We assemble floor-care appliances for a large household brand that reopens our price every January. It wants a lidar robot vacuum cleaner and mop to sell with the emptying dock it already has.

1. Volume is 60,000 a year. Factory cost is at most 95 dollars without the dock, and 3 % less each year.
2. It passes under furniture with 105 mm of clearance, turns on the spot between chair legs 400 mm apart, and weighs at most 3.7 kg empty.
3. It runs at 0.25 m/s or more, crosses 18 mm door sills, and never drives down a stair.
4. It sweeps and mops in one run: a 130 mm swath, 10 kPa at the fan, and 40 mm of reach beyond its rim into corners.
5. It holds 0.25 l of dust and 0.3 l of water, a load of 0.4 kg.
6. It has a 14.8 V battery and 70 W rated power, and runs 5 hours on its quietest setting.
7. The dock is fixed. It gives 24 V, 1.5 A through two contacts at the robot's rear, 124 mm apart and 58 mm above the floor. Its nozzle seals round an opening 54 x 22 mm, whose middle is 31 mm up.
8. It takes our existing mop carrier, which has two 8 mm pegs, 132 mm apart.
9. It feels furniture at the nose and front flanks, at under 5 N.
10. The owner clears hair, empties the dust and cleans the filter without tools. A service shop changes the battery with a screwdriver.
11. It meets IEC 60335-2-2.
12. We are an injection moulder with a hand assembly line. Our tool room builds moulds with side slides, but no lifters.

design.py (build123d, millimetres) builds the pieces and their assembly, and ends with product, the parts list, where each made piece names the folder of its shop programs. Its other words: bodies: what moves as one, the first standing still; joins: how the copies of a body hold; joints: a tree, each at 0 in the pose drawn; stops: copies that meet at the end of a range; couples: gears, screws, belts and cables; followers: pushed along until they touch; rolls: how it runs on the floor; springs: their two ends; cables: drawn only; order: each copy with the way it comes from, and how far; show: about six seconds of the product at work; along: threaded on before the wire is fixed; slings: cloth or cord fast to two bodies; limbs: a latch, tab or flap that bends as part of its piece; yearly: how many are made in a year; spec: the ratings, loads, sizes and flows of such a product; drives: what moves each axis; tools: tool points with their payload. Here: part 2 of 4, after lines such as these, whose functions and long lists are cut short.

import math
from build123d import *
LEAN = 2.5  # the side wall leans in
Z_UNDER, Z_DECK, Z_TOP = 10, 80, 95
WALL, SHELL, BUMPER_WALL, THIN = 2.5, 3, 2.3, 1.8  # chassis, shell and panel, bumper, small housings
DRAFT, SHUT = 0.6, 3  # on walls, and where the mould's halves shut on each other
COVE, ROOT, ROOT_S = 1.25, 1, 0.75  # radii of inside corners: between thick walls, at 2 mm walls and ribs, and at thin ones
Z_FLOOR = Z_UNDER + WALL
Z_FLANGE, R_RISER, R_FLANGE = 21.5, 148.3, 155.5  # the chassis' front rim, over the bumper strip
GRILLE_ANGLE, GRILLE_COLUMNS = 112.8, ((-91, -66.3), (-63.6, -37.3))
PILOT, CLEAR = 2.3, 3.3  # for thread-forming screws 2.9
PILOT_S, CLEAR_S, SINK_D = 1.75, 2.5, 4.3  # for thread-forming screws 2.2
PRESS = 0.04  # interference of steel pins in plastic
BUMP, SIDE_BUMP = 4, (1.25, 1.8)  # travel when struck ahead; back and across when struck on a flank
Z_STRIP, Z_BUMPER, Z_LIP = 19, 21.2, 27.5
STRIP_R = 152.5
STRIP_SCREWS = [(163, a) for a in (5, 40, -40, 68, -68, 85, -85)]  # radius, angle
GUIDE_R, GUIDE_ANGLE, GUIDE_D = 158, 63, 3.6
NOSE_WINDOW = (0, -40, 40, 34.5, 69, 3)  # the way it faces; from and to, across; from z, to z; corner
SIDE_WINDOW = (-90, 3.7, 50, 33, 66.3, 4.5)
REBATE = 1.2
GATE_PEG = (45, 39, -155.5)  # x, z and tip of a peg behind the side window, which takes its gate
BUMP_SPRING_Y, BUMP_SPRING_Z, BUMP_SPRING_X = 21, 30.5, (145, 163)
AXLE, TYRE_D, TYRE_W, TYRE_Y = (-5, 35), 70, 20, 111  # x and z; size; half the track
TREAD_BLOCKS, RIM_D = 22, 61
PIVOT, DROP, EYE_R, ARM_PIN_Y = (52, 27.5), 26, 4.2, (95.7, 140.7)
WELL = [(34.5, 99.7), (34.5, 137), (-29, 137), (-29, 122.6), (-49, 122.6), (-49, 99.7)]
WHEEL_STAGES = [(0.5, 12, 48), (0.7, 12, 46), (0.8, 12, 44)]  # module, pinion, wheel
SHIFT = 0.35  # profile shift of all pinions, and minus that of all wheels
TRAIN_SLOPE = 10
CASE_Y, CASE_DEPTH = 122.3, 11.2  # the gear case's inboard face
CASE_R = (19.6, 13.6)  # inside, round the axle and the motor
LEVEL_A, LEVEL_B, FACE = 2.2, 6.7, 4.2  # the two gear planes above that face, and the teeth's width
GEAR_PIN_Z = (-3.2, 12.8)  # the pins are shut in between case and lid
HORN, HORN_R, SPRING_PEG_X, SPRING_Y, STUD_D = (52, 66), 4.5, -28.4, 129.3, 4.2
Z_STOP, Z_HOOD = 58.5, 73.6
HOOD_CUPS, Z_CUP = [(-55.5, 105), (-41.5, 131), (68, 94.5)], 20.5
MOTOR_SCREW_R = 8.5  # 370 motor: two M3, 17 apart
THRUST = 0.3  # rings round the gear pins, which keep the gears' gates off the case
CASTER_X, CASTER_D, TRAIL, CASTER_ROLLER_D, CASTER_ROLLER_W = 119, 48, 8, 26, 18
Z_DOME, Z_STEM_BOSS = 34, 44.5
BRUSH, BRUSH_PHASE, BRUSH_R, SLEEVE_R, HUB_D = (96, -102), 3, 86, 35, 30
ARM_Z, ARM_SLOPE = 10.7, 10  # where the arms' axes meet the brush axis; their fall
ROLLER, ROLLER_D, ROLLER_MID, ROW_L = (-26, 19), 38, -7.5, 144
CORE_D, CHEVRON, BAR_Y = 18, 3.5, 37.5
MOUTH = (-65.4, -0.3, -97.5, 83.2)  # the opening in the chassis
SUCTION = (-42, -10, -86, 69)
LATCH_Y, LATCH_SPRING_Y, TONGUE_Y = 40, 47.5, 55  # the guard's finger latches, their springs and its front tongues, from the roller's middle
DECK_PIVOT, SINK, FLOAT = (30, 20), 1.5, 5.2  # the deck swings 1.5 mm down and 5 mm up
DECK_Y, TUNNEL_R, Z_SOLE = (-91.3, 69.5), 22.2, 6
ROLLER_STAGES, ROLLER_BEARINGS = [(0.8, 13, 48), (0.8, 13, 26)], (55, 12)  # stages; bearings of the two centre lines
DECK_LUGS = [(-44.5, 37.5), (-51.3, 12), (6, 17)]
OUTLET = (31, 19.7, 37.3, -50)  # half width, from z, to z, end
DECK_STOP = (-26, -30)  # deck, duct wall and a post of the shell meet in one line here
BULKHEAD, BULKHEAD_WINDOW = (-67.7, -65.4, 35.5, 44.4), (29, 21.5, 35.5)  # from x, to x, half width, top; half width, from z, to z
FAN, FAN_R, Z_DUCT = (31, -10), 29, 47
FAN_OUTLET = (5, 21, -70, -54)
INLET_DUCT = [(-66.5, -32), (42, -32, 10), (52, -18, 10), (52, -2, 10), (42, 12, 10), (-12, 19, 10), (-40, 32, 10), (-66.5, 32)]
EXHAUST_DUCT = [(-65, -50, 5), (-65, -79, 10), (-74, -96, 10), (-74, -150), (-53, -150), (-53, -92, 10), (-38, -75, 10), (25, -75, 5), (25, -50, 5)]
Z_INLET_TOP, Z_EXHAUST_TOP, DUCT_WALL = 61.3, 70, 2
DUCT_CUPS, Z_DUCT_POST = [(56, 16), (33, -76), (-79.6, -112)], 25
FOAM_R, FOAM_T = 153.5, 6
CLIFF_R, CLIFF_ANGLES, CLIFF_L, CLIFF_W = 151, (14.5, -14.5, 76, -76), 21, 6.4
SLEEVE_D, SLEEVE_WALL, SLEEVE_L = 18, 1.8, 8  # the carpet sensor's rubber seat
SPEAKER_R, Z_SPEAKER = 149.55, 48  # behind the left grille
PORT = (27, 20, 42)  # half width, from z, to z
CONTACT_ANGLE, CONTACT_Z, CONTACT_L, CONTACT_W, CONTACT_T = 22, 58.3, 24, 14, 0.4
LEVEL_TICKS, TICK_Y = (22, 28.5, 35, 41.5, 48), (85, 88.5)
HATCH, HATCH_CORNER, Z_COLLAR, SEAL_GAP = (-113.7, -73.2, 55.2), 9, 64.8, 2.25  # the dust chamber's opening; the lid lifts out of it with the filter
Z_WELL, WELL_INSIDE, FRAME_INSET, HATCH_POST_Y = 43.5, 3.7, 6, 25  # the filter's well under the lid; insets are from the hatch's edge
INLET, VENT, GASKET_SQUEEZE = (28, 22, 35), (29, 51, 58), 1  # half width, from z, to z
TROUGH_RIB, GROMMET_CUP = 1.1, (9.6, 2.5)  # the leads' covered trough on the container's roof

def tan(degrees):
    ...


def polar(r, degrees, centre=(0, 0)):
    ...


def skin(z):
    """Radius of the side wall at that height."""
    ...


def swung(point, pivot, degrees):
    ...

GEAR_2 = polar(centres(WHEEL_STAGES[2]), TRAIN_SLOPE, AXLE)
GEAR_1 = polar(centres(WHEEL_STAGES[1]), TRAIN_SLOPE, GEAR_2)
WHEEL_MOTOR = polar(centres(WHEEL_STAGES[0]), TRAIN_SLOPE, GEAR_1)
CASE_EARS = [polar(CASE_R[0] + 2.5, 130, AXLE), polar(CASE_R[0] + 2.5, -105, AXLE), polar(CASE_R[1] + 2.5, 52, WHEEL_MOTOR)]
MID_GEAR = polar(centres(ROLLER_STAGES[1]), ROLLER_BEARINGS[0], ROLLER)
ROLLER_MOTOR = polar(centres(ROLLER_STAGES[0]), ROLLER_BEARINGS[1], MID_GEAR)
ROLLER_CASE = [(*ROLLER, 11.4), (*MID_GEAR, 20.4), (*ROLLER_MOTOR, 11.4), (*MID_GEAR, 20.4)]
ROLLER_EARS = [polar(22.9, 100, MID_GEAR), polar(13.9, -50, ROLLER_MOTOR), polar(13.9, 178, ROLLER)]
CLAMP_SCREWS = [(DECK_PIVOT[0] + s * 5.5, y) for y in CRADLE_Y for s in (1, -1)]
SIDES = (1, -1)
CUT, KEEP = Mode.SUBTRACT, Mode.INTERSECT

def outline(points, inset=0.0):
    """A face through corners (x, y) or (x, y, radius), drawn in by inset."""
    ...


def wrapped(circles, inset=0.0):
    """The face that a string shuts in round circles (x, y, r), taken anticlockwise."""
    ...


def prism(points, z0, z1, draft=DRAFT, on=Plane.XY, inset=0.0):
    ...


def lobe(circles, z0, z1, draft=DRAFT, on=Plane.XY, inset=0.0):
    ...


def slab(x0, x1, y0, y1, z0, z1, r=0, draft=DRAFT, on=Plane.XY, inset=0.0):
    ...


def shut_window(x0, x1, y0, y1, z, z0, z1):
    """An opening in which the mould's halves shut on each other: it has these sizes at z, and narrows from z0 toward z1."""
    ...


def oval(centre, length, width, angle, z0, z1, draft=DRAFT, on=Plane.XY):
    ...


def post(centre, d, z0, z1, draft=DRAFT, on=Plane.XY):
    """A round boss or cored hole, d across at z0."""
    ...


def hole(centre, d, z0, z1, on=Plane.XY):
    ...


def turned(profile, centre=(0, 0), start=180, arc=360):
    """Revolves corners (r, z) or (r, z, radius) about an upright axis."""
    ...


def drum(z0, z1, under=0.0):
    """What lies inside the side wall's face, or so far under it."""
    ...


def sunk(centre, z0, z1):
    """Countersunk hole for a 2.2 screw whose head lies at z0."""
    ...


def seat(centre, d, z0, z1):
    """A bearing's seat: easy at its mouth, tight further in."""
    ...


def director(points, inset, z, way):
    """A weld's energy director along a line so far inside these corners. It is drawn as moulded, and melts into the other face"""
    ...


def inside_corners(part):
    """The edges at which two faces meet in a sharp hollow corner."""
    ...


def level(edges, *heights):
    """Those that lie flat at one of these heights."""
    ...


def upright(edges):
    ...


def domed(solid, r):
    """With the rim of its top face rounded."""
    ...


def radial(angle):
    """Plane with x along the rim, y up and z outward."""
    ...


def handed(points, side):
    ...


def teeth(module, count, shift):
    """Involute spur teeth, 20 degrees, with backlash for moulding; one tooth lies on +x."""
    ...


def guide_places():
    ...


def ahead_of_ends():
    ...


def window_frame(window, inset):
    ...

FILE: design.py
def pane(window):
    with BuildPart() as glass:
        add(turned([(skin(25) - REBATE, 25), (skin(25) + 0.3, 25), (skin(75) + 0.3, 75), (skin(75) - REBATE, 75)], start=window[0] - 30, arc=60))
        add(window_frame(window, 0), mode=KEEP)
    return glass.part


def make_nose_window():
    with BuildPart() as window:
        add(pane(NOSE_WINDOW))
        add(slab(-12.5, 12.5, 36, 57, 172, 160, r=3, draft=0, on=radial(0)) & (drum(30, 60, -1.1) - drum(29, 61, 0.5)))
    return window.part


def make_side_window():
    with BuildPart() as window:
        add(pane(SIDE_WINDOW))
        add(window_frame(SIDE_WINDOW, 3.5) - drum(20, 79, 0.1), mode=CUT)  # sunk field
        add(post(GATE_PEG[:2], 2, -GATE_PEG[2] + 5.2, -GATE_PEG[2], 3, Plane.XZ) & drum(20, 79, REBATE - 0.4))
    return window.part


def make_bumper_strip():
    with BuildPart() as strip:
        add(turned([(STRIP_R, Z_STRIP), (skin(Z_BUMPER) - 2.4, Z_STRIP), (skin(Z_BUMPER), Z_BUMPER - 0.9), (skin(Z_BUMPER), Z_BUMPER), (STRIP_R, Z_BUMPER)]))
        add(prism(ahead_of_ends(), Z_STRIP - 1, Z_BUMPER + 1, 0, inset=0.05), mode=KEEP)
        add([oval(polar(155.5, a), 34, 9, a + 90, 18, 22, 0) for a in CLIFF_ANGLES], mode=CUT)  # the cliff sensors look through
        add(hole((BRUSH[0] + BUMP / 2, BRUSH[1]), HUB_D + 8, 18, 22), mode=CUT)
        add([post(at, GUIDE_D, Z_BUMPER, Z_FLANGE + WALL, 0) for at in guide_places()])  # guide pegs
        add([sunk(polar(*at), Z_STRIP, Z_BUMPER + 1) for at in STRIP_SCREWS], mode=CUT)
    return strip.part


# ================================================================ wheel modules
# Gear cases lie with x forward, y up and z outboard: that is the right one; the left is its mirror image.
def case_outline():
    return [(*AXLE, CASE_R[0]), (*WHEEL_MOTOR, CASE_R[1])]


def motor_screws(centre, r, line):
    return [polar(s * r, line + 90, centre) for s in SIDES]


def make_right_gear_case():
    reach = CASE_Y - WELL[0][1] - 0.3  # the pivot tube runs across to the hood's inboard wall
    finger = [(*PIVOT, 2), (PIVOT[0], PIVOT[1] - 10.5, 1.7)]
    with BuildPart() as case:
        add(lobe(case_outline(), 0, CASE_DEPTH, 1, inset=-2))
        add([post(at, 5.2, 0, CASE_DEPTH) for at in CASE_EARS] + [post(PIVOT, 6.8, 0, CASE_DEPTH)])
        add(lobe([(HORN[0], HORN[1] - 13, 7), (*HORN, HORN_R)], 0, 2.8, 0))  # the spring's horn
        add(post(HORN, STUD_D, 2, CASE_DEPTH + 1.5))  # its end is borne by the lid
        add(slab(AXLE[0] - 4, AXLE[0] + 4, AXLE[1] + CASE_R[0] + 1, Z_STOP, 0, 2.8, draft=0))  # the upper stop
        add(lobe(case_outline(), CASE_DEPTH + 1, THIN, 1, inset=-0.2), mode=CUT)
        add([post(at, 5, 0, -4.4, 1) for at in (GEAR_1, GEAR_2)] + [post(AXLE, 15.4, 0, -13.3)])
        fillet(level(inside_corners(case.part), 0, THIN), ROOT)
        add([hole(GEAR_2, 4, THIN, THIN + THRUST), post(PIVOT, 6.8, 0, -reach), lobe(finger, 0, -reach), lobe(finger, 0, THIN, 0)])
        add([seat(AXLE, 11, THIN, THIN - 5), seat(AXLE, 11, -13.3, -8.3), post(AXLE, 9.5, 0, -9)], mode=CUT)  # two 685 bearings
        add([hole(PIVOT, 3.2, -reach - 1, 0), post(PIVOT, 4.4, CASE_DEPTH, 3 - reach, 0.52)], mode=CUT)
        add([hole(at, 1.97, GEAR_PIN_Z[0], 3) for at in (GEAR_1, GEAR_2)] + [post(at, PILOT_S + 0.05, CASE_DEPTH, -1, 0.52) for at in CASE_EARS], mode=CUT)
        add([hole(WHEEL_MOTOR, 6.3, -1, 3)] + [hole(at, CLEAR, -1, 3) for at in motor_screws(WHEEL_MOTOR, MOTOR_SCREW_R, TRAIN_SLOPE)], mode=CUT)
    return case.part


def make_right_gear_lid():
    z0, z1 = CASE_DEPTH, CASE_DEPTH + THIN
    with BuildPart() as lid:
        with BuildSketch(Plane.XY.offset(z0)):
            add([wrapped(case_outline(), -1.9), wrapped([(HORN[0], HORN[1] - 13, 7), (*HORN, 4)])])
            with Locations(*CASE_EARS):
                Circle(3)
            with Locations(PIVOT):
                Circle(3.3)
        extrude(amount=THIN)
        add([hole(PIVOT, 6.6, z1, z1 + 1.1)] + [post(at, 4.6, z1, z1 + 0.9, 5) for at in (GEAR_1, GEAR_2)] + [hole(GEAR_1, 3.6, z0, z0 - THRUST)])
        add([hole(PIVOT, 3.2, z0 - 1, z1 + 2), hole(HORN, STUD_D + 0.1, z0 - 1, z1 + 1)] + [hole(at, 2.05, z0 - 1, GEAR_PIN_Z[1] + 0.1) for at in (GEAR_1, GEAR_2)] + [sunk(at, z1, z0 - 1) for at in CASE_EARS], mode=CUT)
    return lid.part


def make_left_gear_case():
    with BuildPart() as case:
        add(mirror(make_right_gear_case(), Plane.XZ, mode=Mode.PRIVATE))
    return case.part


def make_left_gear_lid():
    with BuildPart() as lid:
        add(mirror(make_right_gear_lid(), Plane.XZ, mode=Mode.PRIVATE))
    return lid.part


def toothed(stage, which, z0, z1):
    """The pinion (1) or wheel (2) of a stage."""
    return Solid.extrude(Pos(0, 0, z0) * teeth(stage[0], stage[which], SHIFT if which == 1 else -SHIFT), Vector(0, 0, z1 - z0))


def web_pocket(stage, hub, z0, z1):
    """Cores a wheel out between hub and rim."""
    rim = stage[0] * (stage[2] / 2 - 1.6) - 1.5
    return turned([(hub, z0), (rim, z0), (rim - 0.2, z1), (hub + 0.2, z1)])


def flatted(d, z0, z1):
    """A motor shaft's end, or its seat: 0.5 is taken off on +x."""
    return hole((0, 0), d, z0, z1) - slab(d / 2 - 0.5, d, -d, d, z0 - 1, z1 + 1, draft=0)


def make_wheel_pinion():
    with BuildPart() as gear:
        add(toothed(WHEEL_STAGES[0], 1, LEVEL_A - 0.1, LEVEL_A + FACE + 0.1))
        add(post((0, 0), 4.8, LEVEL_A + FACE, CASE_DEPTH - 0.5))  # the lid keeps it on its shaft
        add(flatted(2 - PRESS / 2, 0, CASE_DEPTH), mode=CUT)
    return gear.part


def make_first_gear():
    with BuildPart() as gear:
        add(toothed(WHEEL_STAGES[0], 2, LEVEL_A, LEVEL_A + FACE))
        add(web_pocket(WHEEL_STAGES[0], 3.2, LEVEL_A, LEVEL_A + 2.2), mode=CUT)
        add([toothed(WHEEL_STAGES[1], 1, LEVEL_A + FACE, CASE_DEPTH - THRUST - 0.2), hole((0, 0), 4.6, THIN + 0.2, LEVEL_A)])
        add(hole((0, 0), 2.15, 0, CASE_DEPTH), mode=CUT)
    return gear.part


def make_second_gear():
    with BuildPart() as gear:
        add(toothed(WHEEL_STAGES[1], 2, LEVEL_B, LEVEL_B + FACE))
        add(web_pocket(WHEEL_STAGES[1], 3.2, LEVEL_B + FACE, LEVEL_B + 2), mode=CUT)
        add([toothed(WHEEL_STAGES[2], 1, THIN + THRUST + 0.2, LEVEL_B), hole((0, 0), 4.6, LEVEL_B + FACE, CASE_DEPTH - 0.2)])
        add(hole((0, 0), 2.15, 0, CASE_DEPTH), mode=CUT)
    return gear.part


def make_output_gear():
    with BuildPart() as gear:
        add(toothed(WHEEL_STAGES[2], 2, LEVEL_A, LEVEL_A + FACE))
        add(web_pocket(WHEEL_STAGES[2], 4.4, LEVEL_A + FACE, LEVEL_A + 2.2), mode=CUT)
        add([post((0, 0), 8.8, LEVEL_A + 2, CASE_DEPTH - 0.6), hole((0, 0), 6.8, THIN + 0.05, LEVEL_A)])
        add(hole((0, 0), 4.6 - 2 * PRESS, 0, CASE_DEPTH), mode=CUT)
    return gear.part


AXLE_PROFILE = [(0, -20.8), (2.2, -20.8), (2.5, -20.4), (2.5, -14.5), (3.4, -14.5), (3.4, -13.3), (2.503, -13.3), (2.503, 1.8), (2.3, 2.2), (2.3, 10), (2, 10.4), (0, 10.4)]


def make_wheel_axle():
    with BuildPart() as axle:  # knurled at both ends, for the hub and the output gear
        with BuildSketch(Plane.XZ):
            Polygon(*AXLE_PROFILE, align=None)
        revolve(axis=Axis.Z)
    return axle.part


def make_wheel_hub():
    """Middle plane at z = 0, dished toward +z round the case's bearing boss."""
    r, w, collar = RIM_D / 2, TYRE_W / 2 - 0.5, CASE_Y - TYRE_Y - 14.5
    with BuildPart() as hub:
        with BuildSketch(Plane.XZ):
            Polygon((2.5 - PRESS / 2, -w), (r - 0.15, -w), (r, -1), (r + 0.8, -0.8), (r + 0.8, 0.8), (r, 1), (r - 0.15, w), (r - 1.9, w), (r - 2.2, 2.2 - w), (4.8, 2.2 - w), (4.7, collar), (2.5 - PRESS / 2, collar), align=None)
        revolve(axis=Axis.Z)
        add([Rot(0, 0, 60 * k) * slab(9.2, r - 1, -0.8, 0.8, 1 - w, 3) for k in range(6)] + [Rot(0, 0, 60 * k) * slab(4, 10, -0.8, 0.8, 1 - w, collar - 0.8) for k in range(6)])  # ribs
        corners = inside_corners(hub.part)
        fillet(level(corners, 2.2 - w) + upright(corners), ROOT_S)
    return hub.part


def make_tyre():
    r, w, step = TYRE_D / 2, TYRE_W / 2, 360 / TREAD_BLOCKS
    with BuildPart() as tyre:
        with BuildSketch(Plane.XZ):
            add(outline([(RIM_D / 2 - 0.15, -w + 0.5), (RIM_D / 2 + 0.5, -w), (r - 0.35, -w, 1.5), (r, 0), (r - 0.35, w, 1.5), (RIM_D / 2 + 0.5, w), (RIM_D / 2 - 0.15, w - 0.5),
                         (RIM_D / 2, 1), (RIM_D / 2 + 0.8, 0.8), (RIM_D / 2 + 0.8, -0.8), (RIM_D / 2, -1)]))
        revolve(axis=Axis.Z)
        for s in SIDES:  # slanted blocks on the shoulders, whose gaps open to the sides
            gap = prism([(-0.6, s * 4.2), (2.2, s * 4.2), (2.3, s * (w + 1)), (-2.6, s * (w + 1))], r - 1.9, r + 1, 0, Plane.YZ)
            add([Rot(0, 0, step * k) * gap for k in range(TREAD_BLOCKS)], mode=CUT)
            add(turned([(r - 1, s * 4), (r - 1, s * 4.8), (r + 1, s * 5.6), (r + 1, s * 3.2)], start=step / 2), mode=CUT)
        chevron_gap = prism([(-1.4, 0), (0.4, -4.4), (3.2, -4.4), (1.4, 0), (3.2, 4.4), (0.4, 4.4)], r - 1.1, r + 1, 0, Plane.YZ)  # a row of chevrons between them
        add([Rot(0, 0, step * (k + 0.25)) * chevron_gap for k in range(TREAD_BLOCKS)], mode=CUT)
    return tyre.part


HORN_AT_STOP = swung(HORN, PIVOT, DROP)
HOOD_FRONT = HORN_AT_STOP[0] - HORN_R  # the hood's leaning front face is the arm's lower stop


def hood_plan():
    return [(75, WELL[0][1]), (75, WELL[1][1]), *[(*p, 3 if k != 1 else 1) for k, p in enumerate(WELL[2:])]]


def hood_openings():
    """What is cut from the hood from above: the open front, and the spring's trough."""
    top, foot = (HOOD_FRONT + (HORN_AT_STOP[1] - z) * tan(SHUT) for z in (80, 30.2))
    front = prism([(top, 80), (foot, 30.2, 10), (90, 30.2), (90, 80)], -150, -90, 0, Plane.XZ)
    outboard, ahead = shut_window(PIVOT[0] + EYE_R + 0.7, 95, 120.4, 155, 30, 81, 5), shut_window(73.6, 95, 85, 125, Z_FLOOR, 81, 5)
    beside_tooth = [shut_window(-38, -24, *sorted((SPRING_Y + s * 1.5, SPRING_Y + s * 3.9)), HORN[1] + 3, 81, HORN[1] - 1.2) for s in SIDES]  # the tooth takes the spring's hook
    return [front, outboard, ahead, shut_window(-36, 40, SPRING_Y - 3.9, SPRING_Y + 3.9, HORN[1] + 3, 81, HORN[1] + 4), *beside_tooth]


def hood_reliefs():
    """What is cut from below, for the chassis' rim and the battery cover's seat."""
    return [slab(24, 70, 130, 145, Z_FLOOR - 1, Z_FLANGE + WALL + 0.2, draft=3), slab(60, 90, 85, 105, Z_FLOOR - 1, Z_FLOOR + 1.6, draft=3)]


def make_left_wheel_hood():
    with BuildPart() as hood:
        add(prism(hood_plan(), Z_FLOOR, Z_HOOD, inset=-2))
        add([post(at, 10.4, Z_FLOOR, Z_CUP + WALL) for at in HOOD_CUPS])
        add([slab(-42, -34, SPRING_Y - 1, SPRING_Y + 1, Z_FLOOR, Z_CUP), slab(-56, -49.5, 104, 106, Z_FLOOR, Z_CUP)])
        add([slab(-37, -29, SPRING_Y - 1.6, SPRING_Y + 1.6, Z_FLOOR, HORN[1] - 1.2), slab(-32.2, -28.5, SPRING_Y - 7, SPRING_Y + 6, Z_FLOOR, Z_HOOD - 1)])  # back the spring's tooth
        add([slab(PIVOT[0] - EYE_R - 0.3, PIVOT[0] + 5, y0, y1, Z_FLOOR, 31) for y0, y1 in ((95.5, 99), (138, 141.2))])  # bear the arm's pin
        add(domed(prism(hood_plan(), Z_FLOOR - 1, Z_HOOD - THIN), ROOT), mode=CUT)
        add([slab(AXLE[0] - 5, AXLE[0] + 5, 122.4, 125, Z_HOOD - 1, Z_STOP), slab(HOOD_FRONT - 12, HOOD_FRONT + 1, 122.4, 125, Z_HOOD - 0.5, 60.6)])  # stops for the arm, up and down
        add(hood_openings(), mode=CUT)
        add([hole(PIVOT, 2 * EYE_R, -y0, -y1, Plane.XZ) for y0, y1 in ((95.8, 99.4), (137.3, 140.9))])
        add(hood_reliefs(), mode=CUT)
        add([post(at, 6.8, Z_FLOOR - 1, Z_CUP) for at in HOOD_CUPS] + [hole(at, CLEAR, Z_CUP - 1, Z_CUP + 3) for at in HOOD_CUPS], mode=CUT)
        add(hole(PIVOT, 3.1, -145, -94, Plane.XZ), mode=CUT)
    return hood.part


def make_right_wheel_hood():
    with BuildPart() as hood:
        add(mirror(make_left_wheel_hood(), Plane.XZ, mode=Mode.PRIVATE))
    return hood.part


def ring(bore, outside, width):
    with BuildPart() as tube:
        with BuildSketch():
            Circle(outside / 2)
            Circle(bore / 2, mode=CUT)
        extrude(amount=width)
    return tube.part


def coil(outer, wire, length):
    return ring(outer - 2 * wire, outer, length)


WHEEL_SPRING = dict(wire=0.8, outer=6.5, active_coils=46, free_length=47, fitted_length=HORN[0] - STUD_D / 2 - SPRING_PEG_X)
BUMPER_SPRING = dict(wire=0.4, outer=6, active_coils=9, free_length=23, fitted_length=BUMP_SPRING_X[1] - BUMP_SPRING_X[0])


def make_wheel_spring():
    return coil(WHEEL_SPRING["outer"], WHEEL_SPRING["wire"], WHEEL_SPRING["fitted_length"])


def make_bumper_spring():
    return coil(BUMPER_SPRING["outer"], BUMPER_SPRING["wire"], BUMPER_SPRING["fitted_length"])


# ================================================================ caster
Z_SKID, Z_CASTER_RIM, SKID_ANGLE, Z_POCKET = 4.5, 17.5, 30, 28  # the bowl's sole, its rim, which lies above the chassis' ramp, and the slope of its front
CASTER_PIN_L, POCKET_HALF = 30, CASTER_ROLLER_W / 2 + 0.8


def caster_bowl(under=0.0, top=24):
    """The holder's outside, or the room that lies so far inside it: a bowl whose front is a skid that leads the roller up a sill."""
    r, fall = CASTER_D / 2 - 1, Z_CASTER_RIM - Z_SKID
    with BuildPart() as bowl:
        add(turned([(0, Z_SKID + under), (13 - under / 2, Z_SKID + under), (r - under, Z_CASTER_RIM + under / 3), (r - under + (0.2 if under else -0.2), top), (0, top)], start=90))
        x = r - 0.3 - under / math.sin(math.radians(SKID_ANGLE))
        add(prism([(x - 2 * fall / tan(SKID_ANGLE), Z_CASTER_RIM - 2 * fall), (x + 10, Z_CASTER_RIM + 10 * tan(SKID_ANGLE)), (40, 0), (0, -20)], -30, 30, 0, Plane.XZ), mode=CUT)
    return bowl.part


def caster_pocket(z0, z1, inset=0.0):
    return slab(-30, CASTER_ROLLER_D / 2 + 1 - TRAIL, -POCKET_HALF, POCKET_HALF, z0, z1, r=5, inset=inset)

def pin_slots(inset=0.0):
    """The roller's pin lies in two slots that are open to the floor; round each slot's end there is room for a finger that snaps over it."""
    x, z, end = -TRAIL, CASTER_ROLLER_D / 2, CASTER_PIN_L / 2
    return [slab(x - 1.7, x + 4.2, s * (end - 3.2), s * (end + 0.7), Z_SKID - 1, z + 6.5 - inset, inset=inset) for s in SIDES]


def barb_windows():
    z, end = CASTER_ROLLER_D / 2, CASTER_PIN_L / 2
    return [shut_window(0.5 - TRAIL, 1.6 - TRAIL, *sorted((s * (end - 2.6), s * (end + 0.1))), z - 0.5, z + 9, z - 0.5) for s in SIDES]


def make_caster_holder():
    x, z, end, r = -TRAIL, CASTER_ROLLER_D / 2, CASTER_PIN_L / 2, CASTER_D / 2 - 1
    with BuildPart() as housings:
        add([caster_pocket(Z_SKID, Z_POCKET + 2, -1.9), *pin_slots(-1.6)])
        add(caster_bowl(0.8, Z_POCKET + 3), mode=KEEP)
    with BuildPart() as holder:
        add(caster_bowl())
        add(caster_bowl(2, 25), mode=CUT)
        add([housings.part, post((0, 0), 9, Z_POCKET, Z_DOME)])
        add([caster_pocket(Z_SKID - 1, Z_POCKET) & post((0, 0), 2 * r - 2.6, Z_SKID - 1, Z_POCKET), *pin_slots(), hole((0, 0), 5 - PRESS, 20, Z_DOME + 1)], mode=CUT)
        add(slab(x - 1.65, x + 1.65, -end, end, Z_SKID - 1, z + 1.5, draft=0.5), mode=CUT)
        finger = [(x + 1.6, z + 7), (x + 1.6, z - 0.5), (x + 1.1, z - 1.15), (x + 1.8, z - 2.8), (x + 2.8, z - 2.8), (x + 3.25, z + 7)]
        add([prism(finger, 0, -s * 20, 0, Plane.XZ) & slab(x, x + 4, s * (end - 2.5), s * end, z + 7, Z_SKID) for s in SIDES])
        add(barb_windows(), mode=CUT)
    return holder.part


def make_caster_roller():
    r, w = CASTER_ROLLER_D / 2, CASTER_ROLLER_W / 2
    with BuildPart() as roller:
        with BuildSketch(Plane.XZ):
            with BuildLine():
                ThreePointArc((r - 2.5, -w), (r, 0), (r - 2.5, w))
                Polyline((r - 2.5, w), (r - 3.6, w), (r - 3.8, 1.2), (3.6, 1.2), (3.4, w + 0.3), (1.69, w + 0.3), (1.6, 0), (1.69, -w - 0.3), (3.4, -w - 0.3), (3.6, -1.2), (r - 3.8, -1.2), (r - 3.6, -w), (r - 2.5, -w))
            make_face()
        revolve(axis=Axis.Z)
    return roller.part


STEM_GROOVE = (Z_STEM_BOSS + 0.2, Z_STEM_BOSS + 0.95)  # takes a DIN 6799 4 clip
STEM_PROFILE = [(0, Z_POCKET - 1.6), (3.5, Z_POCKET - 1.6), (3.75, Z_POCKET - 1.3), (3.75, Z_POCKET), (2.5, Z_POCKET), (2.5, Z_STEM_BOSS + 2.6), (2.1, Z_STEM_BOSS + 3), (0, Z_STEM_BOSS + 3)]


def make_caster_stem():
    with BuildPart() as stem:
        with BuildSketch(Plane.XZ):
            Polygon(*STEM_PROFILE, align=None)
            with Locations((2, STEM_GROOVE[0])):
                Rectangle(1, STEM_GROOVE[1] - STEM_GROOVE[0], align=Align.MIN, mode=CUT)
        revolve(axis=Axis.Z)
    return stem.part


# ================================================================ side brush
def arm_plane(angle=0):
    """z runs out along a side brush arm."""
    return Plane((0, 0, ARM_Z), x_dir=(*polar(1, angle + 90), 0), z_dir=(*polar(1, angle), -tan(ARM_SLOPE)))


TUFT_D, TUFT_ROOT, Z_HUB, SQUARE, CORE_R = 3, 23, (5, 14), 4.2, 12
SHORT_TUFT, Z_LUGS = (14, 17.5, 23), (9.5, 12)  # the tuft that wipes the brush's own dish: root, sleeve's end, tip
NECK = (11.5, 13.2, 0.5)  # the groove round the shaft's square, for the hub's snap fingers: from z, to z, depth


def brush_disc():
    r, (z0, z1) = HUB_D / 2, Z_HUB
    return turned([(0, z0), (10, z0, 8), (r, z0 + 2.9), (r - 0.2, z1), (0, z1)], start=100)


def brush_core():
    """The hard middle's outside, with six lugs that key the rubber."""
    with BuildPart() as core:
        add(turned([(0, 0), (CORE_R - 0.2, 0), (CORE_R, Z_LUGS[0]), (CORE_R - 0.1, Z_HUB[1] + 1), (0, Z_HUB[1] + 1)], start=100))
        add([Rot(0, 0, 30 + 60 * k) * slab(CORE_R - 1, CORE_R + 1.4, -1.2, 1.2, *Z_LUGS) for k in range(6)])
    return core.part


def make_side_brush_hub():
    z0, z1 = Z_HUB
    with BuildPart() as hub:
        add(brush_disc())
        add(brush_core(), mode=KEEP)
        add(turned([(CORE_R - 1.8, z1), (CORE_R - 2, z0 + 2.4), (9, z0 + 2), (4.7, z0 + 2), (4.5, z1)]), mode=CUT)
        add(slab(-SQUARE / 2, SQUARE / 2, -SQUARE / 2, SQUARE / 2, z1 + 0.1, z0 + 3.6, inset=-0.1), mode=CUT)  # square drive
        add([slab(-2.3, 2.3, s * 2, s * 5, z1 + 1, z0 + 2) for s in SIDES], mode=CUT)  # room for two snap fingers
        add(slab(-1.75, 1.75, -2.55, 2.55, z0 - 1, z0 + 4, draft=SHUT), mode=CUT)  # through this the mould shapes their barbs from below
        tip = NECK[0] + 0.4
        finger = prism([(2.45, z0 + 1.5), (3.4, z0 + 1.5), (3.2, z1 - 0.2), (2.6, z1 - 0.2), (1.8, tip + 0.2), (1.8, tip), (2.25, tip - 0.45)], -1.3, 1.3, 0, Plane.YZ)
        add([finger, Rot(0, 0, 180) * finger])
    return hub.part


def tuft_roots(beyond):
    """The bundles where they lie in the rubber."""
    return [hole((0, 0), TUFT_D, TUFT_ROOT, SLEEVE_R + beyond, arm_plane(120 * k)) for k in range(3)] + [hole((0, 0), TUFT_D, SHORT_TUFT[0], SHORT_TUFT[1] + beyond, arm_plane(180))]


def make_side_brush_arms():
    """Soft rubber, 50 Shore A, moulded over hub and tufts: an arm folds away from a sill or a chair's leg."""
    with BuildPart() as arms:
        add([brush_disc(), hole((0, 0), 5.2, 9, SHORT_TUFT[1], arm_plane(180))] + [hole((0, 0), 5.2, 9, SLEEVE_R, arm_plane(120 * k)) for k in range(3)])
        add([brush_core(), *tuft_roots(1)], mode=CUT)
    return arms.part


def make_short_tuft():
    """A bundle of nylon filaments"""
    (root, sleeve, tip), on = SHORT_TUFT, arm_plane(180)
    fan = Plane(on.origin, x_dir=on.x_dir, z_dir=-on.y_dir)
    with BuildPart() as tuft:
        add(hole((0, 0), TUFT_D, root, sleeve + 0.5, on))
        add([prism([(0.5 * k - 0.2, sleeve + 0.2), (0.5 * k + 0.2, sleeve + 0.2), (1.4 * k + 0.35, tip), (1.4 * k - 0.35, tip)], -0.6, 0.6, 0, fan) for k in range(-2, 3)])
    return tuft.part


def make_bristle_tuft():
    """A bundle of nylon filaments that fans out on the floor"""
    on = arm_plane()
    neck = on.from_local_coords((0, 0, SLEEVE_R + 6))
    with BuildPart() as tuft:
        add(hole((0, 0), TUFT_D, TUFT_ROOT, SLEEVE_R + 8, on))
        for k in range(-4, 5):
            lift = k % 2
            way = [neck + Vector(0, 0.22 * k, 0.4 * lift - 0.2), Vector(56, 0.5 * k - 1, 1.2 + 0.5 * lift), Vector(71, 0.95 * k - 1.2, 0.5 + 0.8 * lift), Vector(BRUSH_R - abs(k) * 0.15, 1.35 * k, 1.2 + 1.4 * lift)]
            add(Solid.make_loft([(Plane(at, x_dir=(0, 1, 0), z_dir=(1, 0, 0)) * outline(box_corners(-0.5, 0.5, -0.45, 0.45, 0))).outer_wire() for at in way], ruled=True))
    return tuft.part


# ================================================================ roller module
def tunnel(r):
    """Section of the roller's housing: x and z."""
    x, z = ROLLER
    return [(x - r - 0.4, Z_SOLE), (x + r + 0.4, Z_SOLE), (x + r, z + r, r - 0.8), (x - r, z + r, r - 0.8)]


def guard_latches():
    return [ROLLER_MID + s * LATCH_SPRING_Y for s in SIDES], [ROLLER_MID + s * TONGUE_Y for s in SIDES]


HINGE_BAR, STIRRUP = (-3.3, -1.2, 6.7, 8.7), (-63.5, -59.7, 8.5, 11)  # the bars that the guard's tongues and latches catch on: from x, to x, from z, to z
TONGUE_HALF, SPRING_HALF, BELLOWS_FLANGE = 5, 4.5, 2.4
Z_ARM = Z_FLOOR + (DECK_PIVOT[0] - MOUTH[1]) * tan(SINK)  # the deck's arms meet the chassis at its lowest


def outlet_bore(x0, x1):
    return slab(-OUTLET[0], OUTLET[0], OUTLET[1], OUTLET[2], x0, x1, r=3, on=Plane.YZ, inset=1.7 + (x0 - OUTLET[3] + 1) * tan(DRAFT))


def tongue_notches():
    return [slab(HINGE_BAR[0] - 4, HINGE_BAR[0], y - TONGUE_HALF - 0.2, y + TONGUE_HALF + 0.2, Z_SOLE - 1, HINGE_BAR[3] + 2.7, draft=0.5) for y in guard_latches()[1]]


def idle_slot():
    x, z = ROLLER
    return prism([(x - 7.2, Z_SOLE - 1), (x + 7.2, Z_SOLE - 1), (x + 7, z + 7, 3), (x - 7, z + 7, 3)], 85, 95, 0, Plane.XZ)


def make_roller_deck():
    (y0, y1), (x, z), (half, z0, z1, end) = DECK_Y, ROLLER, OUTLET
    rear, front = guard_latches()
    arm = [(-6, Z_ARM), (8, Z_ARM), (12, 16), (DECK_PIVOT[0] + 4, 16, 3), (DECK_PIVOT[0] + 4, 24, 3), (-8, 30)]
    with BuildPart() as housing:
        add(prism(tunnel(TUNNEL_R), -y1, 100, 0, Plane.XZ))
        add(slab(-80, 40, y0, 100, Z_SOLE, 45), mode=KEEP)
    with BuildPart() as room:
        add(prism([(p[0], Z_SOLE - 1) if k < 2 else p for k, p in enumerate(tunnel(TUNNEL_R - 1.9))], -y1 - 1, 100, 0, Plane.XZ))
        add(slab(-80, 40, y0 + 2, 100, Z_SOLE - 1, 45), mode=KEEP)
        fillet(room.faces().sort_by(Axis.Y)[0].edges().filter_by(lambda edge: edge.center().Z > Z_SOLE), ROOT)
    with BuildPart() as deck:
        add(housing.part)
        add(prism(arm, 80, 100, 0, Plane.XZ) & (slab(-20, 40, y0 + 0.2, y0 + 3, DECK_PIVOT[1], 35) + slab(-20, 40, y0 + 0.2, y0 + 3, DECK_PIVOT[1], 10)))
        add([hole(DECK_PIVOT, 4, -y0 - 1, -y0 + 5.5, Plane.XZ), hole(DECK_PIVOT, 7, -y0 - 1, -y0 + 0.45, Plane.XZ)])  # pivot, and the collar that sets its end play
        add(slab(-half, half, z0, z1, x - 6, end, r=3, on=Plane.YZ, inset=-0.8))  # outlet; the bellows is bonded to its end
        for y in rear:  # a stirrup for each latch
            add(slab(STIRRUP[0], x - 21.5, y - SPRING_HALF - 1.9, y + SPRING_HALF + 1.9, STIRRUP[2], 14))
            add([slab(STIRRUP[1], x - TUNNEL_R - 0.5, y - SPRING_HALF - 0.3, y + SPRING_HALF + 0.3, 15, 8), slab(-70, STIRRUP[1] + 1, y - SPRING_HALF - 0.25, y + SPRING_HALF + 0.25, 15, STIRRUP[3])], mode=CUT)
        add([slab(x + 21, HINGE_BAR[1], y - TONGUE_HALF - 3, y + TONGUE_HALF + 3, *HINGE_BAR[2:], draft=0) for y in front])
        for at in DECK_LUGS:  # for the gear case's screws
            add(lobe([(*at, 2.6), (x, at[1], 2.8)], -y1, -y1 + 8, 0, Plane.XZ))
        add(post(DECK_STOP, 4, z + TUNNEL_R - 1, Z_DUCT - (DECK_PIVOT[0] - x + 2) * math.sin(math.radians(FLOAT)) + 0.1))  # meets the air duct at the top of the float
        add([room.part, outlet_bore(end - 1, x), idle_slot(), *tongue_notches()], mode=CUT)
        add([hole(at, PILOT_S, -y1 - 1, -y1 + 6.5, Plane.XZ) for at in DECK_LUGS], mode=CUT)
    return deck.part


# The roller's gear case lies with x forward, y down and z to the left.
ROLLER_CASE_DEPTH, ROLLER_A, ROLLER_B, ROLLER_PIN_Z = 11.4, (2.2, 7.2), (7.5, 11), (-3, 13)


def gate_relief():
    """Clears the deck's gate"""
    return slab(ROLLER[0] + TUNNEL_R - 1.6, ROLLER[0] + TUNNEL_R + 2, -Z_SOLE - 3.6, 1 - Z_SOLE, 0, 0.6, draft=10)


def make_roller_gear_case():
    down = lambda points: handed(points, -1)
    round_gears = down(ROLLER_CASE)[::-1]
    (roller, mid, motor, pivot), lugs = down([ROLLER, MID_GEAR, ROLLER_MOTOR, DECK_PIVOT]), down(DECK_LUGS)
    with BuildPart() as case:
        with BuildSketch():
            add([outline(down(tunnel(TUNNEL_R))), wrapped([(*motor, 14.5), (*pivot, 4)])])
            add(outline(down([(-6, Z_ARM), (8, Z_ARM), (12, 16), (DECK_PIVOT[0], 16), (10, 30), (-6, 30)])))
            add([wrapped([(*at, 3), (at[0] + math.copysign(9, ROLLER[0] - at[0]), at[1], 3)]) for at in lugs])
            with Locations(*down(ROLLER_EARS)):
                Circle(2.6)
        extrude(amount=THIN)
        add([lobe(round_gears, 0, ROLLER_CASE_DEPTH, 1, inset=-1.55), post(pivot, 4.04, THIN, 8.5, 0.52), hole(pivot, 7, THIN, 2.8)])
        add([post(at, 5.2, THIN, ROLLER_CASE_DEPTH) for at in down(ROLLER_EARS)])
        add(lobe(round_gears, ROLLER_CASE_DEPTH + 1, THIN, 1, inset=-0.05), mode=CUT)
        add(post(roller, 24.8, 0, -4.7, 1.5))
        fillet(level(inside_corners(case.part), 0, THIN).filter_by(lambda edge: math.dist(tuple(edge @ 0.5)[:2], pivot) > 4), ROOT_S)
        arch = lambda r: [(x, max(z, 11), *more) for x, z, *more in tunnel(r)]
        add(prism(down(arch(TUNNEL_R - 2.05)), 0, -2, 0) - prism(down(tunnel(TUNNEL_R - 3.4)), 1, -3, 0))  # a pilot that enters the deck's tunnel
        add([post(mid, 7.2, 0, -4, 2), hole(mid, 5, THIN, THIN + THRUST), hole(motor, 22, 0, -1)])
        add([hole(roller, 21 - PRESS, THIN, THIN - 5), post(roller, 21.2, THIN, THIN - 2.2, 3.2), hole(roller, 18.6, 0, THIN - 5.3), hole(roller, 12.8, 0, -5)], mode=CUT)  # seat of a 6801 bearing, behind a floor that keeps hair out
        add(hole(mid, 3 - PRESS, ROLLER_PIN_Z[0], 3), mode=CUT)
        add(gate_relief(), mode=CUT)
        add([hole(motor, 10.1, -2, 3)] + [hole(at, 2.8, -2, 3) for at in down(motor_screws(ROLLER_MOTOR, 8, ROLLER_BEARINGS[1]))], mode=CUT)
        add([hole(at, CLEAR_S, -1, 3) for at in lugs] + [post(at, PILOT_S + 0.05, ROLLER_CASE_DEPTH, THIN, 0.52) for at in down(ROLLER_EARS)], mode=CUT)
    return case.part


def make_roller_gear_lid():
    z0, ears = ROLLER_CASE_DEPTH, handed(ROLLER_EARS, -1)
    with BuildPart() as lid:
        with BuildSketch(Plane.XY.offset(z0)):
            add(wrapped(handed(ROLLER_CASE, -1)[::-1], -1.5))
            with Locations(*ears):
                Circle(3)
        extrude(amount=THIN)
        add(post((MID_GEAR[0], -MID_GEAR[1]), 5.6, z0 + THIN, z0 + THIN + 0.8, 5))
        add([hole((MID_GEAR[0], -MID_GEAR[1]), 3.05, z0 - 1, ROLLER_PIN_Z[1] + 0.1)] + [sunk(at, z0 + THIN, z0 - 1) for at in ears], mode=CUT)
    return lid.part


def make_roller_pinion():
    with BuildPart() as gear:
        add([toothed(ROLLER_STAGES[0], 1, ROLLER_B[0] - 0.5, ROLLER_B[1]), hole((0, 0), 5.6, 4.5, ROLLER_B[0])])
        add(flatted(2.3 - PRESS / 2, 0, 12), mode=CUT)
    return gear.part


def make_roller_mid_gear():
    with BuildPart() as gear:
        add(toothed(ROLLER_STAGES[0], 2, *ROLLER_B))
        add(web_pocket(ROLLER_STAGES[0], 3.6, ROLLER_B[1], ROLLER_B[0] + 1.8), mode=CUT)
        add([toothed(ROLLER_STAGES[1], 1, THIN + THRUST + 0.2, ROLLER_B[0]), hole((0, 0), 5.6, ROLLER_B[1], ROLLER_CASE_DEPTH - 0.2)])
        add(hole((0, 0), 3.15, 0, 12), mode=CUT)
    return gear.part


HEX = 10  # the roller's drive


def hexagon(flats):
    return [polar(flats / math.sqrt(3), 60 * k) for k in range(6)]


def make_roller_drive_gear():
    with BuildPart() as gear:
        add([toothed(ROLLER_STAGES[1], 2, *ROLLER_A), hole((0, 0), 14.6, THIN, ROLLER_A[0]), hole((0, 0), 12 + PRESS, THIN, -4.7), prism(hexagon(HEX), -4.7, -10, 1)])
        add([post((0, 0), 7, -11, ROLLER_A[0]), post((0, 0), 13, ROLLER_A[1], ROLLER_A[0] + 2.2, 3)], mode=CUT)
    return gear.part


# The roller lies along z, drive end up, with its middle at z = 0.
ROW_FLOOR, ROW_T = 6.6, 1.8  # the grooves that take blades and bristle rows
HAIR_CUP = (15, 2.5)  # the idle cap's boss runs in this cup, which keeps hair off the bearing


def chevron(thick, length=ROW_L):
    """A row seen from outside: across, and along the roller."""
    line = [(-CHEVRON, -length / 2), (-CHEVRON, 3 - ROW_L / 2), (CHEVRON, 0), (-CHEVRON, ROW_L / 2 - 3), (-CHEVRON, length / 2)]
    return [(u + thick / 2, z) for u, z in line] + [(u - thick / 2, z) for u, z in line[::-1]]


def make_roller_core():
    end = ROW_L / 2
    with BuildPart() as core:
        with BuildSketch(Plane.XZ):
            cup = [(HAIR_CUP[0] / 2, -end - 1), (HAIR_CUP[0] / 2, -end - 1 - HAIR_CUP[1]), (CORE_D / 2, -end - 1 - HAIR_CUP[1])]
            Polygon((5.5 - PRESS / 2, -end - 1), *cup, (CORE_D / 2, end), (5, end), (4.4, 0), (5, 4 - end), (5.5 - PRESS / 2, 4 - end), align=None)  # seat of a 685 bearing
        revolve(axis=Axis.Z)
        add(prism(hexagon(HEX + 0.4), end + 0.1, end - 6, 1), mode=CUT)
        add([Rot(0, 0, 90 * k) * prism(chevron(ROW_T), ROW_FLOOR, 12, 0, Plane.YZ) for k in range(4)], mode=CUT)
    return core.part


def row(thick, tip):
    """A chevron row that stands on +x, trimmed round and notched for the guard's bars."""
    with BuildPart() as strip:
        add(prism(chevron(ROW_T - 0.1, ROW_L - 0.2), ROW_FLOOR, ROW_FLOOR + 3, 0, Plane.YZ))
        add(prism(chevron(thick, ROW_L - 0.2), ROW_FLOOR + 3, tip + 1, 1, Plane.YZ))
        add(hole((0, 0), 2 * tip, -ROW_L, ROW_L), mode=KEEP)
        add([slab(-9, 9, s * BAR_Y - 2.8, s * BAR_Y + 2.8, tip + 1, 11.8, draft=2, on=Plane.YZ) for s in SIDES], mode=CUT)
    return strip.part


def make_roller_blade():
    return row(1.3, ROLLER_D / 2 - 0.6)


def make_bristle_row():
    with BuildPart() as bristles:
        add(row(3.2, ROLLER_D / 2))
        add([slab(11, 21, -9, 9, z - 0.4, z + 0.4, draft=0) for z in range(-68, 69, 4) if abs(abs(z) - BAR_Y) > 4], mode=CUT)
    return bristles.part


def idle_cap_ends():
    return DECK_Y[0] + 0.1, ROLLER_MID - ROW_L / 2 - 1.4


def make_idle_cap():
    """Along z from its outer face."""
    (y0, y1), high = idle_cap_ends(), ROLLER[1] - Z_SOLE
    section = [(-7, high), (7, high), (6.9, -6.9, 3), (-6.9, -6.9, 3)]
    long = y1 - y0
    with BuildPart() as cap:  # it pulls out of its bearing by hand, for cleaning
        add([prism(section, 0, long - HAIR_CUP[1]), hole((0, 0), HAIR_CUP[0] - 1.6, long - HAIR_CUP[1], long), hole((0, 0), 6.8, long, long + 0.4), hole((0, 0), 4.97, long, long + 5.4)])
        add([prism(section, -1, long - HAIR_CUP[1] - 2, inset=1.9), post((0, 0), 9.6, 0, long - 2), post((0, 0), 2, 0, long + 4)], mode=CUT)
    return cap.part


Z_GUARD, Z_GUARD_RIM = Z_SOLE - 2.5, 8
LATCH_ROOT, Z_LATCH_BEND, BARB = (-53.4, -51.7), 24, 0.7  # the U spring of a latch


def guard_plan():
    return MOUTH[0] + 1.2, MOUTH[1] - 0.5, MOUTH[2] + 0.9, MOUTH[3] - 0.9


def latch_section(inside=False):
    """x and z: up from the plate, over, and down past the barb to the finger's paddle."""
    (x0, x1), top, face, z = LATCH_ROOT, Z_LATCH_BEND, STIRRUP[1] + 0.2, STIRRUP[3] + 0.05
    within = [(face + 1.7, Z_GUARD), (face + 1.6, z + 1), (x0 - 2.4, top - 1.6, 1.1), (x0 + 0.2, top - 1.6, 1.1), (x0, Z_GUARD)]
    return within if inside else [*within, (x1, Z_GUARD), (x1 - 0.2, top, 2.4), (x0 - 3.8, top, 2.4), (face + 0.4, z + 3.5), (face - BARB - 0.2, z + 0.5), (face - BARB - 0.2, z), (face, z), (face + 0.1, Z_GUARD)]


def latch_width(y):
    """A latch's spring narrows toward its bend."""
    return shut_window(-70, -45, y - SPRING_HALF, y + SPRING_HALF, Z_SOLE, Z_GUARD, Z_LATCH_BEND + 1)


def latch_notches():
    """In the plate's rear edge, for a finger."""
    paddles = [slab(-70, -55.9, ROLLER_MID + s * LATCH_Y - 12.5, ROLLER_MID + s * LATCH_Y + 12.5, 2, Z_GUARD_RIM + 1, draft=0.5) for s in SIDES]
    return paddles + [slab(-60, LATCH_ROOT[0], y - SPRING_HALF - 0.4, y + SPRING_HALF + 0.4, 2, Z_SOLE + 1, draft=0) for y in guard_latches()[0]]


def gate_pockets():
    """They clear the gates of the gear case and its lid"""
    gates = ((ROLLER[0] - 14, DECK_Y[1] + 0.3), (ROLLER[0], DECK_Y[1] + ROLLER_CASE_DEPTH))
    return [slab(x - 2.5, x + 2.5, y - 0.6, y + 1.8, Z_SOLE + 1, Z_SOLE - 0.5, draft=0) for x, y in gates]


def make_roller_guard():
    x0, x1, y0, y1 = guard_plan()
    (rear, front), face, wall = guard_latches(), STIRRUP[1] + 0.2, ROLLER[0] - TUNNEL_R + 1.7
    with BuildPart() as guard:
        add(slab(x0, x1, y0, y1, Z_SOLE, Z_GUARD, r=5, draft=40))
        add(slab(x0, x1, y0, y1, Z_SOLE, Z_GUARD_RIM, r=5))
        add(slab(x0 + 1.5, x1 + 4, y0 + 1.5, y1 + 4, Z_UNDER, Z_SOLE, r=3), mode=CUT)
        add(slab(x1 - 6, x1 + 1, y0 - 1, y0 + 9, Z_UNDER, Z_SOLE), mode=CUT)
        add(slab(wall, wall + 1.6, SUCTION[2], 60, Z_SOLE - 1, Z_SOLE + 2.5))  # enters the tunnel, and keeps the tongues over their bars
        add(slab(ROLLER[0] - 6, ROLLER[0] + 6, DECK_Y[0] - 2.3, DECK_Y[0] - 0.1, Z_SOLE - 1, ROLLER[1]))  # keeps the idle cap in
        add([slab(*SUCTION, 2, Z_SOLE + 1, r=1.5, draft=0), *latch_notches(), *gate_pockets()], mode=CUT)
        add([slab(x0, SUCTION[0] + 1, y - 0.4, y + 0.4, 2, Z_GUARD + 0.4, draft=0) for y in (SUCTION[2] - 1, SUCTION[3] + 4)], mode=CUT)  # seams of the rear panel
        add([slab(SUCTION[0] - 1, SUCTION[1] + 1, ROLLER_MID + s * BAR_Y - 1.6, ROLLER_MID + s * BAR_Y + 1.6, Z_GUARD, Z_SOLE + 0.9, draft=0) for s in SIDES])
        for y in front:  # rigid tongues, on which the guard swings open
            (back, tip), z = HINGE_BAR[:2], HINGE_BAR[3] + 0.1
            tongue = [(back - 2.3, Z_SOLE - 1), (back - 0.2, Z_SOLE - 1), (back - 0.2, z), (tip - 0.2, z), (tip - 0.2, z + 1.6), (back - 2.1, z + 2, 1)]
            add(prism(tongue, -y - 9, -y + 9, 0, Plane.XZ) & slab(back - 4, tip + 1, y - TONGUE_HALF, y + TONGUE_HALF, Z_SOLE - 1, z + 3))
        for y, s in zip(rear, SIDES):  # finger latches
            add(prism(latch_section(), -y - 9, -y + 9, 0, Plane.XZ) & latch_width(y))
            add(slab(face - 0.1, face + 1.8, ROLLER_MID + s * LATCH_Y - 12, ROLLER_MID + s * LATCH_Y + 12, Z_GUARD, Z_GUARD_RIM))
    return guard.part


LIP_SECTION = [(0, 0), (-7, 0), (-7, -0.8), (1.2, -3), (1.6, -2.4)]  # x and z from the suction opening's rear edge
LIP_L = SUCTION[3] - SUCTION[2]


def make_guard_lip():
    with BuildPart() as lip:
        with BuildSketch():
            Polygon(*LIP_SECTION, align=None)
        extrude(amount=LIP_L / 2, both=True)
    return lip.part


CLAMP = (16.5, 5, 1)


def make_pivot_clamp():
    with BuildPart() as clamp:
        with BuildSketch():
            RectangleRounded(CLAMP[0], CLAMP[1], 1.5)
            with Locations(*[(x - DECK_PIVOT[0], 0) for x, _ in CLAMP_SCREWS[:2]]):
                Circle(CLEAR_S / 2, mode=CUT)
        extrude(amount=CLAMP[2])
    return clamp.part


FOLDS, FOLD_DEPTH, FOLD_WALL, FOLD_CREST = 3, 3, 1.5, 0.3  # the wall is taken across the duct: 0.8 square to a flank


def bellows_rows():
    """x, and how far its inner and outer face lie outside the outlet: a flange, the folds and another flange."""
    x0, x1, bore = OUTLET[3], BULKHEAD[1] - 0.15, -1.45
    folds = [(x0 - 1.1 + (x1 - x0 + 2.2) * k / (2 * FOLDS), bore + FOLD_DEPTH * (k % 2)) for k in range(2 * FOLDS + 1)]
    flange = lambda *xs: [(x, bore, BELLOWS_FLANGE) for x in xs]
    crests = [(x + s * FOLD_CREST / 2, inner, inner + FOLD_WALL) for x, inner in folds for s in SIDES]
    return flange(x0, x0 - 0.85) + crests + flange(x1 + 0.85, x1)


def bellows_body(face):
    half, z0, z1, _ = OUTLET
    section = [(-half, z0, 3), (half, z0, 3), (half, z1, 3), (-half, z1, 3)]
    return Solid.make_loft([(Plane.YZ.offset(row[0]) * outline(section, -row[face])).outer_wire() for row in bellows_rows()], ruled=True)


def make_suction_bellows():
    with BuildPart() as bellows:  # soft, 40 Shore A
        add(bellows_body(2))
        add(bellows_body(1), mode=CUT)
    return bellows.part


# ================================================================ air path
def before_foam():
    """The exhaust ends on the foam behind the right grille."""
    return Rot(0, 0, -GRILLE_ANGLE) * slab(FOAM_R - 0.3, 200, -60, 60, 80, 20, draft=0)


MOUTH_X, MOUTH_HALF, MOUTH_Z = (-67.9, -66.1), 34.5, (44.5, 63.4)


def make_duct_floor():
    z1 = Z_DUCT + DUCT_WALL
    with BuildPart() as floor:
        with BuildSketch(Plane.XY.offset(Z_DUCT)):
            add([outline(INLET_DUCT), outline(EXHAUST_DUCT), outline([(-60, -52), (20, -52), (20, -30), (-60, -30)])])
            add([wrapped([(*at, 5.2), (*to, 5.2)]) for at, to in zip(DUCT_CUPS, ((44, 4), (20, -66), (-70, -112)))])
        extrude(amount=DUCT_WALL)
        for plan in (INLET_DUCT, EXHAUST_DUCT):  # lips that locate the duct and hide the weld's flash
            add(prism(plan, z1, z1 + 1, 0, inset=DUCT_WALL + 0.15) - prism(plan, z1, z1 + 2, 0, inset=DUCT_WALL + 1.15) - slab(-75, -60, -40, 40, z1, z1 + 2, draft=0))
        add(slab(*MOUTH_X, -MOUTH_HALF, MOUTH_HALF, z1, MOUTH_Z[0]))
        add([post(at, 9.8, Z_DUCT, Z_DUCT_POST) for at in DUCT_CUPS])
        add([post(at, 6.8, z1 + 1, Z_DUCT_POST + 2) for at in DUCT_CUPS] + [hole(at, CLEAR, 20, 30) for at in DUCT_CUPS], mode=CUT)
        add([hole(FAN, 26, 40, 50), slab(*FAN_OUTLET, 40, 50, r=2, draft=0), before_foam()], mode=CUT)
    return floor.part


def duct_mouth():
    half, top = 30.7, Z_INLET_TOP - DUCT_WALL
    narrow = half - (top - Z_DUCT) * tan(SHUT)
    return prism([(-half, Z_DUCT), (half, Z_DUCT), (narrow, top, ROOT), (-narrow, top, ROOT)], -75, -60, 0, Plane.YZ)


def make_air_duct():
    z0 = Z_DUCT + DUCT_WALL
    with BuildPart() as duct:
        add(prism(INLET_DUCT, z0, Z_INLET_TOP))
        fillet(level(duct.edges(), Z_INLET_TOP).sort_by(Axis.X)[1:], ROOT + DUCT_WALL)
        add([domed(prism(EXHAUST_DUCT, z0, Z_EXHAUST_TOP), ROOT + DUCT_WALL), slab(-60, 20, -51, -31, z0, z0 + DUCT_WALL, draft=0)])
        fillet(level(inside_corners(duct.part), z0 + DUCT_WALL), ROOT)
        add(slab(*MOUTH_X, -MOUTH_HALF, MOUTH_HALF, z0, MOUTH_Z[1]))
        add([domed(prism(plan, z0 - 1, top - DUCT_WALL, inset=DUCT_WALL), ROOT) for plan, top in ((INLET_DUCT, Z_INLET_TOP), (EXHAUST_DUCT, Z_EXHAUST_TOP))], mode=CUT)
        add([director(plan, DUCT_WALL / 2, z0, -1) for plan in (INLET_DUCT, EXHAUST_DUCT)])
        add([duct_mouth(), Rot(0, 0, -GRILLE_ANGLE) * slab(FOAM_R - 0.3, 200, -60, 60, 80, z0 - 1)], mode=CUT)
    return duct.part


MOUNT_BORE, MOUNT_WINDOW = [(16.9, 26), (16.9, 19), (16.9 - 4 * tan(SHUT), 15)], 5  # the bore leans where the windows break through; half their width


def make_blower_mount():
    with BuildPart() as mount:
        with BuildSketch(Plane.XZ):
            Polygon((13, Z_FLOOR), (20.1, Z_FLOOR), (20.3, 26), *MOUNT_BORE, (13, MOUNT_BORE[-1][1]), align=None)
        revolve(axis=Axis.Z)
        add([Rot(0, 0, 60 * k) * slab(9, 22, -MOUNT_WINDOW, MOUNT_WINDOW, Z_FLOOR - 1, MOUNT_BORE[1][1], draft=0) for k in range(6)], mode=CUT)  # windows for the motor's cooling air
    return mount.part


def make_carpet_sleeve():
    return ring(SLEEVE_D + 0.3 - 2 * SLEEVE_WALL, SLEEVE_D + 0.3, SLEEVE_L)


def flat_piece(outer, holes, thick):
    with BuildPart() as piece:
        with BuildSketch():
            add(outline(outer))
            for points in holes:
                add(outline(points), mode=CUT)
        extrude(amount=thick)
    return piece.part


def box_corners(x0, x1, y0, y1, r=1):
    return [(x0, y0, r), (x1, y0, r), (x1, y1, r), (x0, y1, r)]


def round_hatch(inset):
    """Corners of the dust chamber's hatch, drawn in by inset."""
    x0, x1, half = HATCH
    return box_corners(x0 + inset, x1 - inset, inset - half, half - inset, HATCH_CORNER - inset)


def round_window(window, web):
    """Corners that lie so far outside a window in the container's front."""
    half, z0, z1 = window
    return box_corners(-half - web, half + web, z0 - web, z1 + web, 2 + web / 2)


def trough(reach):
    """The leads' way from the spring-pin connector to the pump and to both contacts; it ends at this radius."""
    near, far, back = HATCH[2] + 2.4, 66, HATCH[0] - 2.4
    rim = lambda y: (-math.sqrt(reach ** 2 - y ** 2), y)
    return [(-72, near), (-72, 76), (-84, 76), (-96, 93), (-108, 93), (back - 3.4, far), rim(far), rim(near), (back - 3.4, near), (back - 3.4, -near), rim(-near), rim(-far), (back, -far), (back, near)]


def corners_of(face):
    return [(round(p.X, 2), round(p.Y, 2), 0.5) for p in (edge @ 0 for edge in face.outer_wire().order_edges())]


# Die-cut pieces: outline, holes, thickness
BLOWER_GASKET = ([(15, 6, 10), (47, 6, 10), (47, -26, 10), (25, -30, 4), (25, -74, 3), (1, -74, 3), (1, -50, 3), (15, -40, 4)], [box_corners(18.5, 43.5, -22.5, 2.5, 12), box_corners(*FAN_OUTLET, 2)], 3)
DUCT_GASKET = (round_window(VENT, 4.5), [round_window(VENT, 0.5)], 3)  # all gaskets: soft closed-cell foam, 25 kPa at a quarter's squeeze
INLET_GASKET = (round_window(BULKHEAD_WINDOW, 4), [round_window(BULKHEAD_WINDOW, 0)], 3)
VENT_GASKET = (round_window(VENT, 4), [round_window(VENT, 0)], 3)
DUCT_GASKET_X, INLET_GASKET_X = MOUTH_X[0] + 0.1 - DUCT_GASKET[2], BULKHEAD[0] + 0.2 - INLET_GASKET[2]
GRILLE_FOAM = (box_corners(-29.5, 29.5, 19.5, 70, 2), [], FOAM_T)
SPEAKER_GASKET = (GRILLE_FOAM[0], [box_corners(-11, 11, Z_SPEAKER - 11, Z_SPEAKER + 11, 10)], FOAM_T)
BATTERY_PAD = (box_corners(-10, 10, -45, 45, 2), [], 3)
FILTER_SPONGE = (round_hatch(WELL_INSIDE), [], 2)
PORT_FLAP = (box_corners(-23, 23, 22.8, 39.2, 2), [], 2)
INLET_FLAP = (box_corners(-30.5, 30.5, 19.5, 40, 2), [], 0.5)
WELL_SEAL = (round_hatch(FRAME_INSET - 3.2), [round_hatch(FRAME_INSET)], 3)
LID_SEAL = (round_hatch(SEAL_GAP - 3), [round_hatch(SEAL_GAP)], 2)
TROUGH_COVER = (corners_of(outline(trough(162.6), -TROUGH_RIB)), [], 1)


def make_blower_gasket():
    return flat_piece(*BLOWER_GASKET)


def make_duct_gasket():
    return flat_piece(*DUCT_GASKET)


def make_inlet_gasket():
    return flat_piece(*INLET_GASKET)


def make_grille_foam():
    return flat_piece(*GRILLE_FOAM)


def make_speaker_gasket():
    return flat_piece(*SPEAKER_GASKET)


def make_battery_pad():
    return flat_piece(*BATTERY_PAD)


def make_filter_sponge():
    return flat_piece(*FILTER_SPONGE)


def make_port_flap():
    return flat_piece(*PORT_FLAP)


def make_inlet_flap():
    return flat_piece(*INLET_FLAP)


def make_well_seal():
    return flat_piece(*WELL_SEAL)


def make_lid_seal():
    return flat_piece(*LID_SEAL)

def make_vent_gasket():
    return flat_piece(*VENT_GASKET)


def make_trough_cover():
    return flat_piece(*TROUGH_COVER)


# ================================================================ container
def contact_plane(side):
    """The flat that a charging contact lies on, leaning with the wall."""
    a = 180 + side * CONTACT_ANGLE
    return Plane((*polar(skin(CONTACT_Z) - 0.5, a), CONTACT_Z), x_dir=(*polar(1, a + 90), 0), z_dir=(*polar(1, a), tan(LEAN)))


def port_tunnel(inset=0.0, x0=-170, x1=-135):
    half, z0, z1 = PORT
    return slab(-half, half, z0, z1, x0, x1, r=3, on=Plane.YZ, inset=inset + (x0 + 170) * tan(DRAFT))


def tank_windows():
    return [slab(-half, half, z0, z1, -68, -75, r=2, on=Plane.YZ) for half, z0, z1 in (INLET, VENT)]


def contact_terminal(side):
    return contact_plane(side).from_local_coords((0, 5.9, 0))


def contact_seat(side):
    """The flat for a charging contact, with the hole for its lead."""
    x, y, z = contact_terminal(side)
    return oval((0, 0), CONTACT_L + 1.2, CONTACT_W + 1.2, 0, 1, 0, 26, contact_plane(side)) + hole((y, z), 1.8, x - 0.8, x + 3, Plane.YZ)


def level_ticks():
    return [slab(-170, -130, *TICK_Y, z - 0.35, z + 0.35, draft=0) - drum(z - 1, z + 1, 0.3) for z in LEVEL_TICKS]
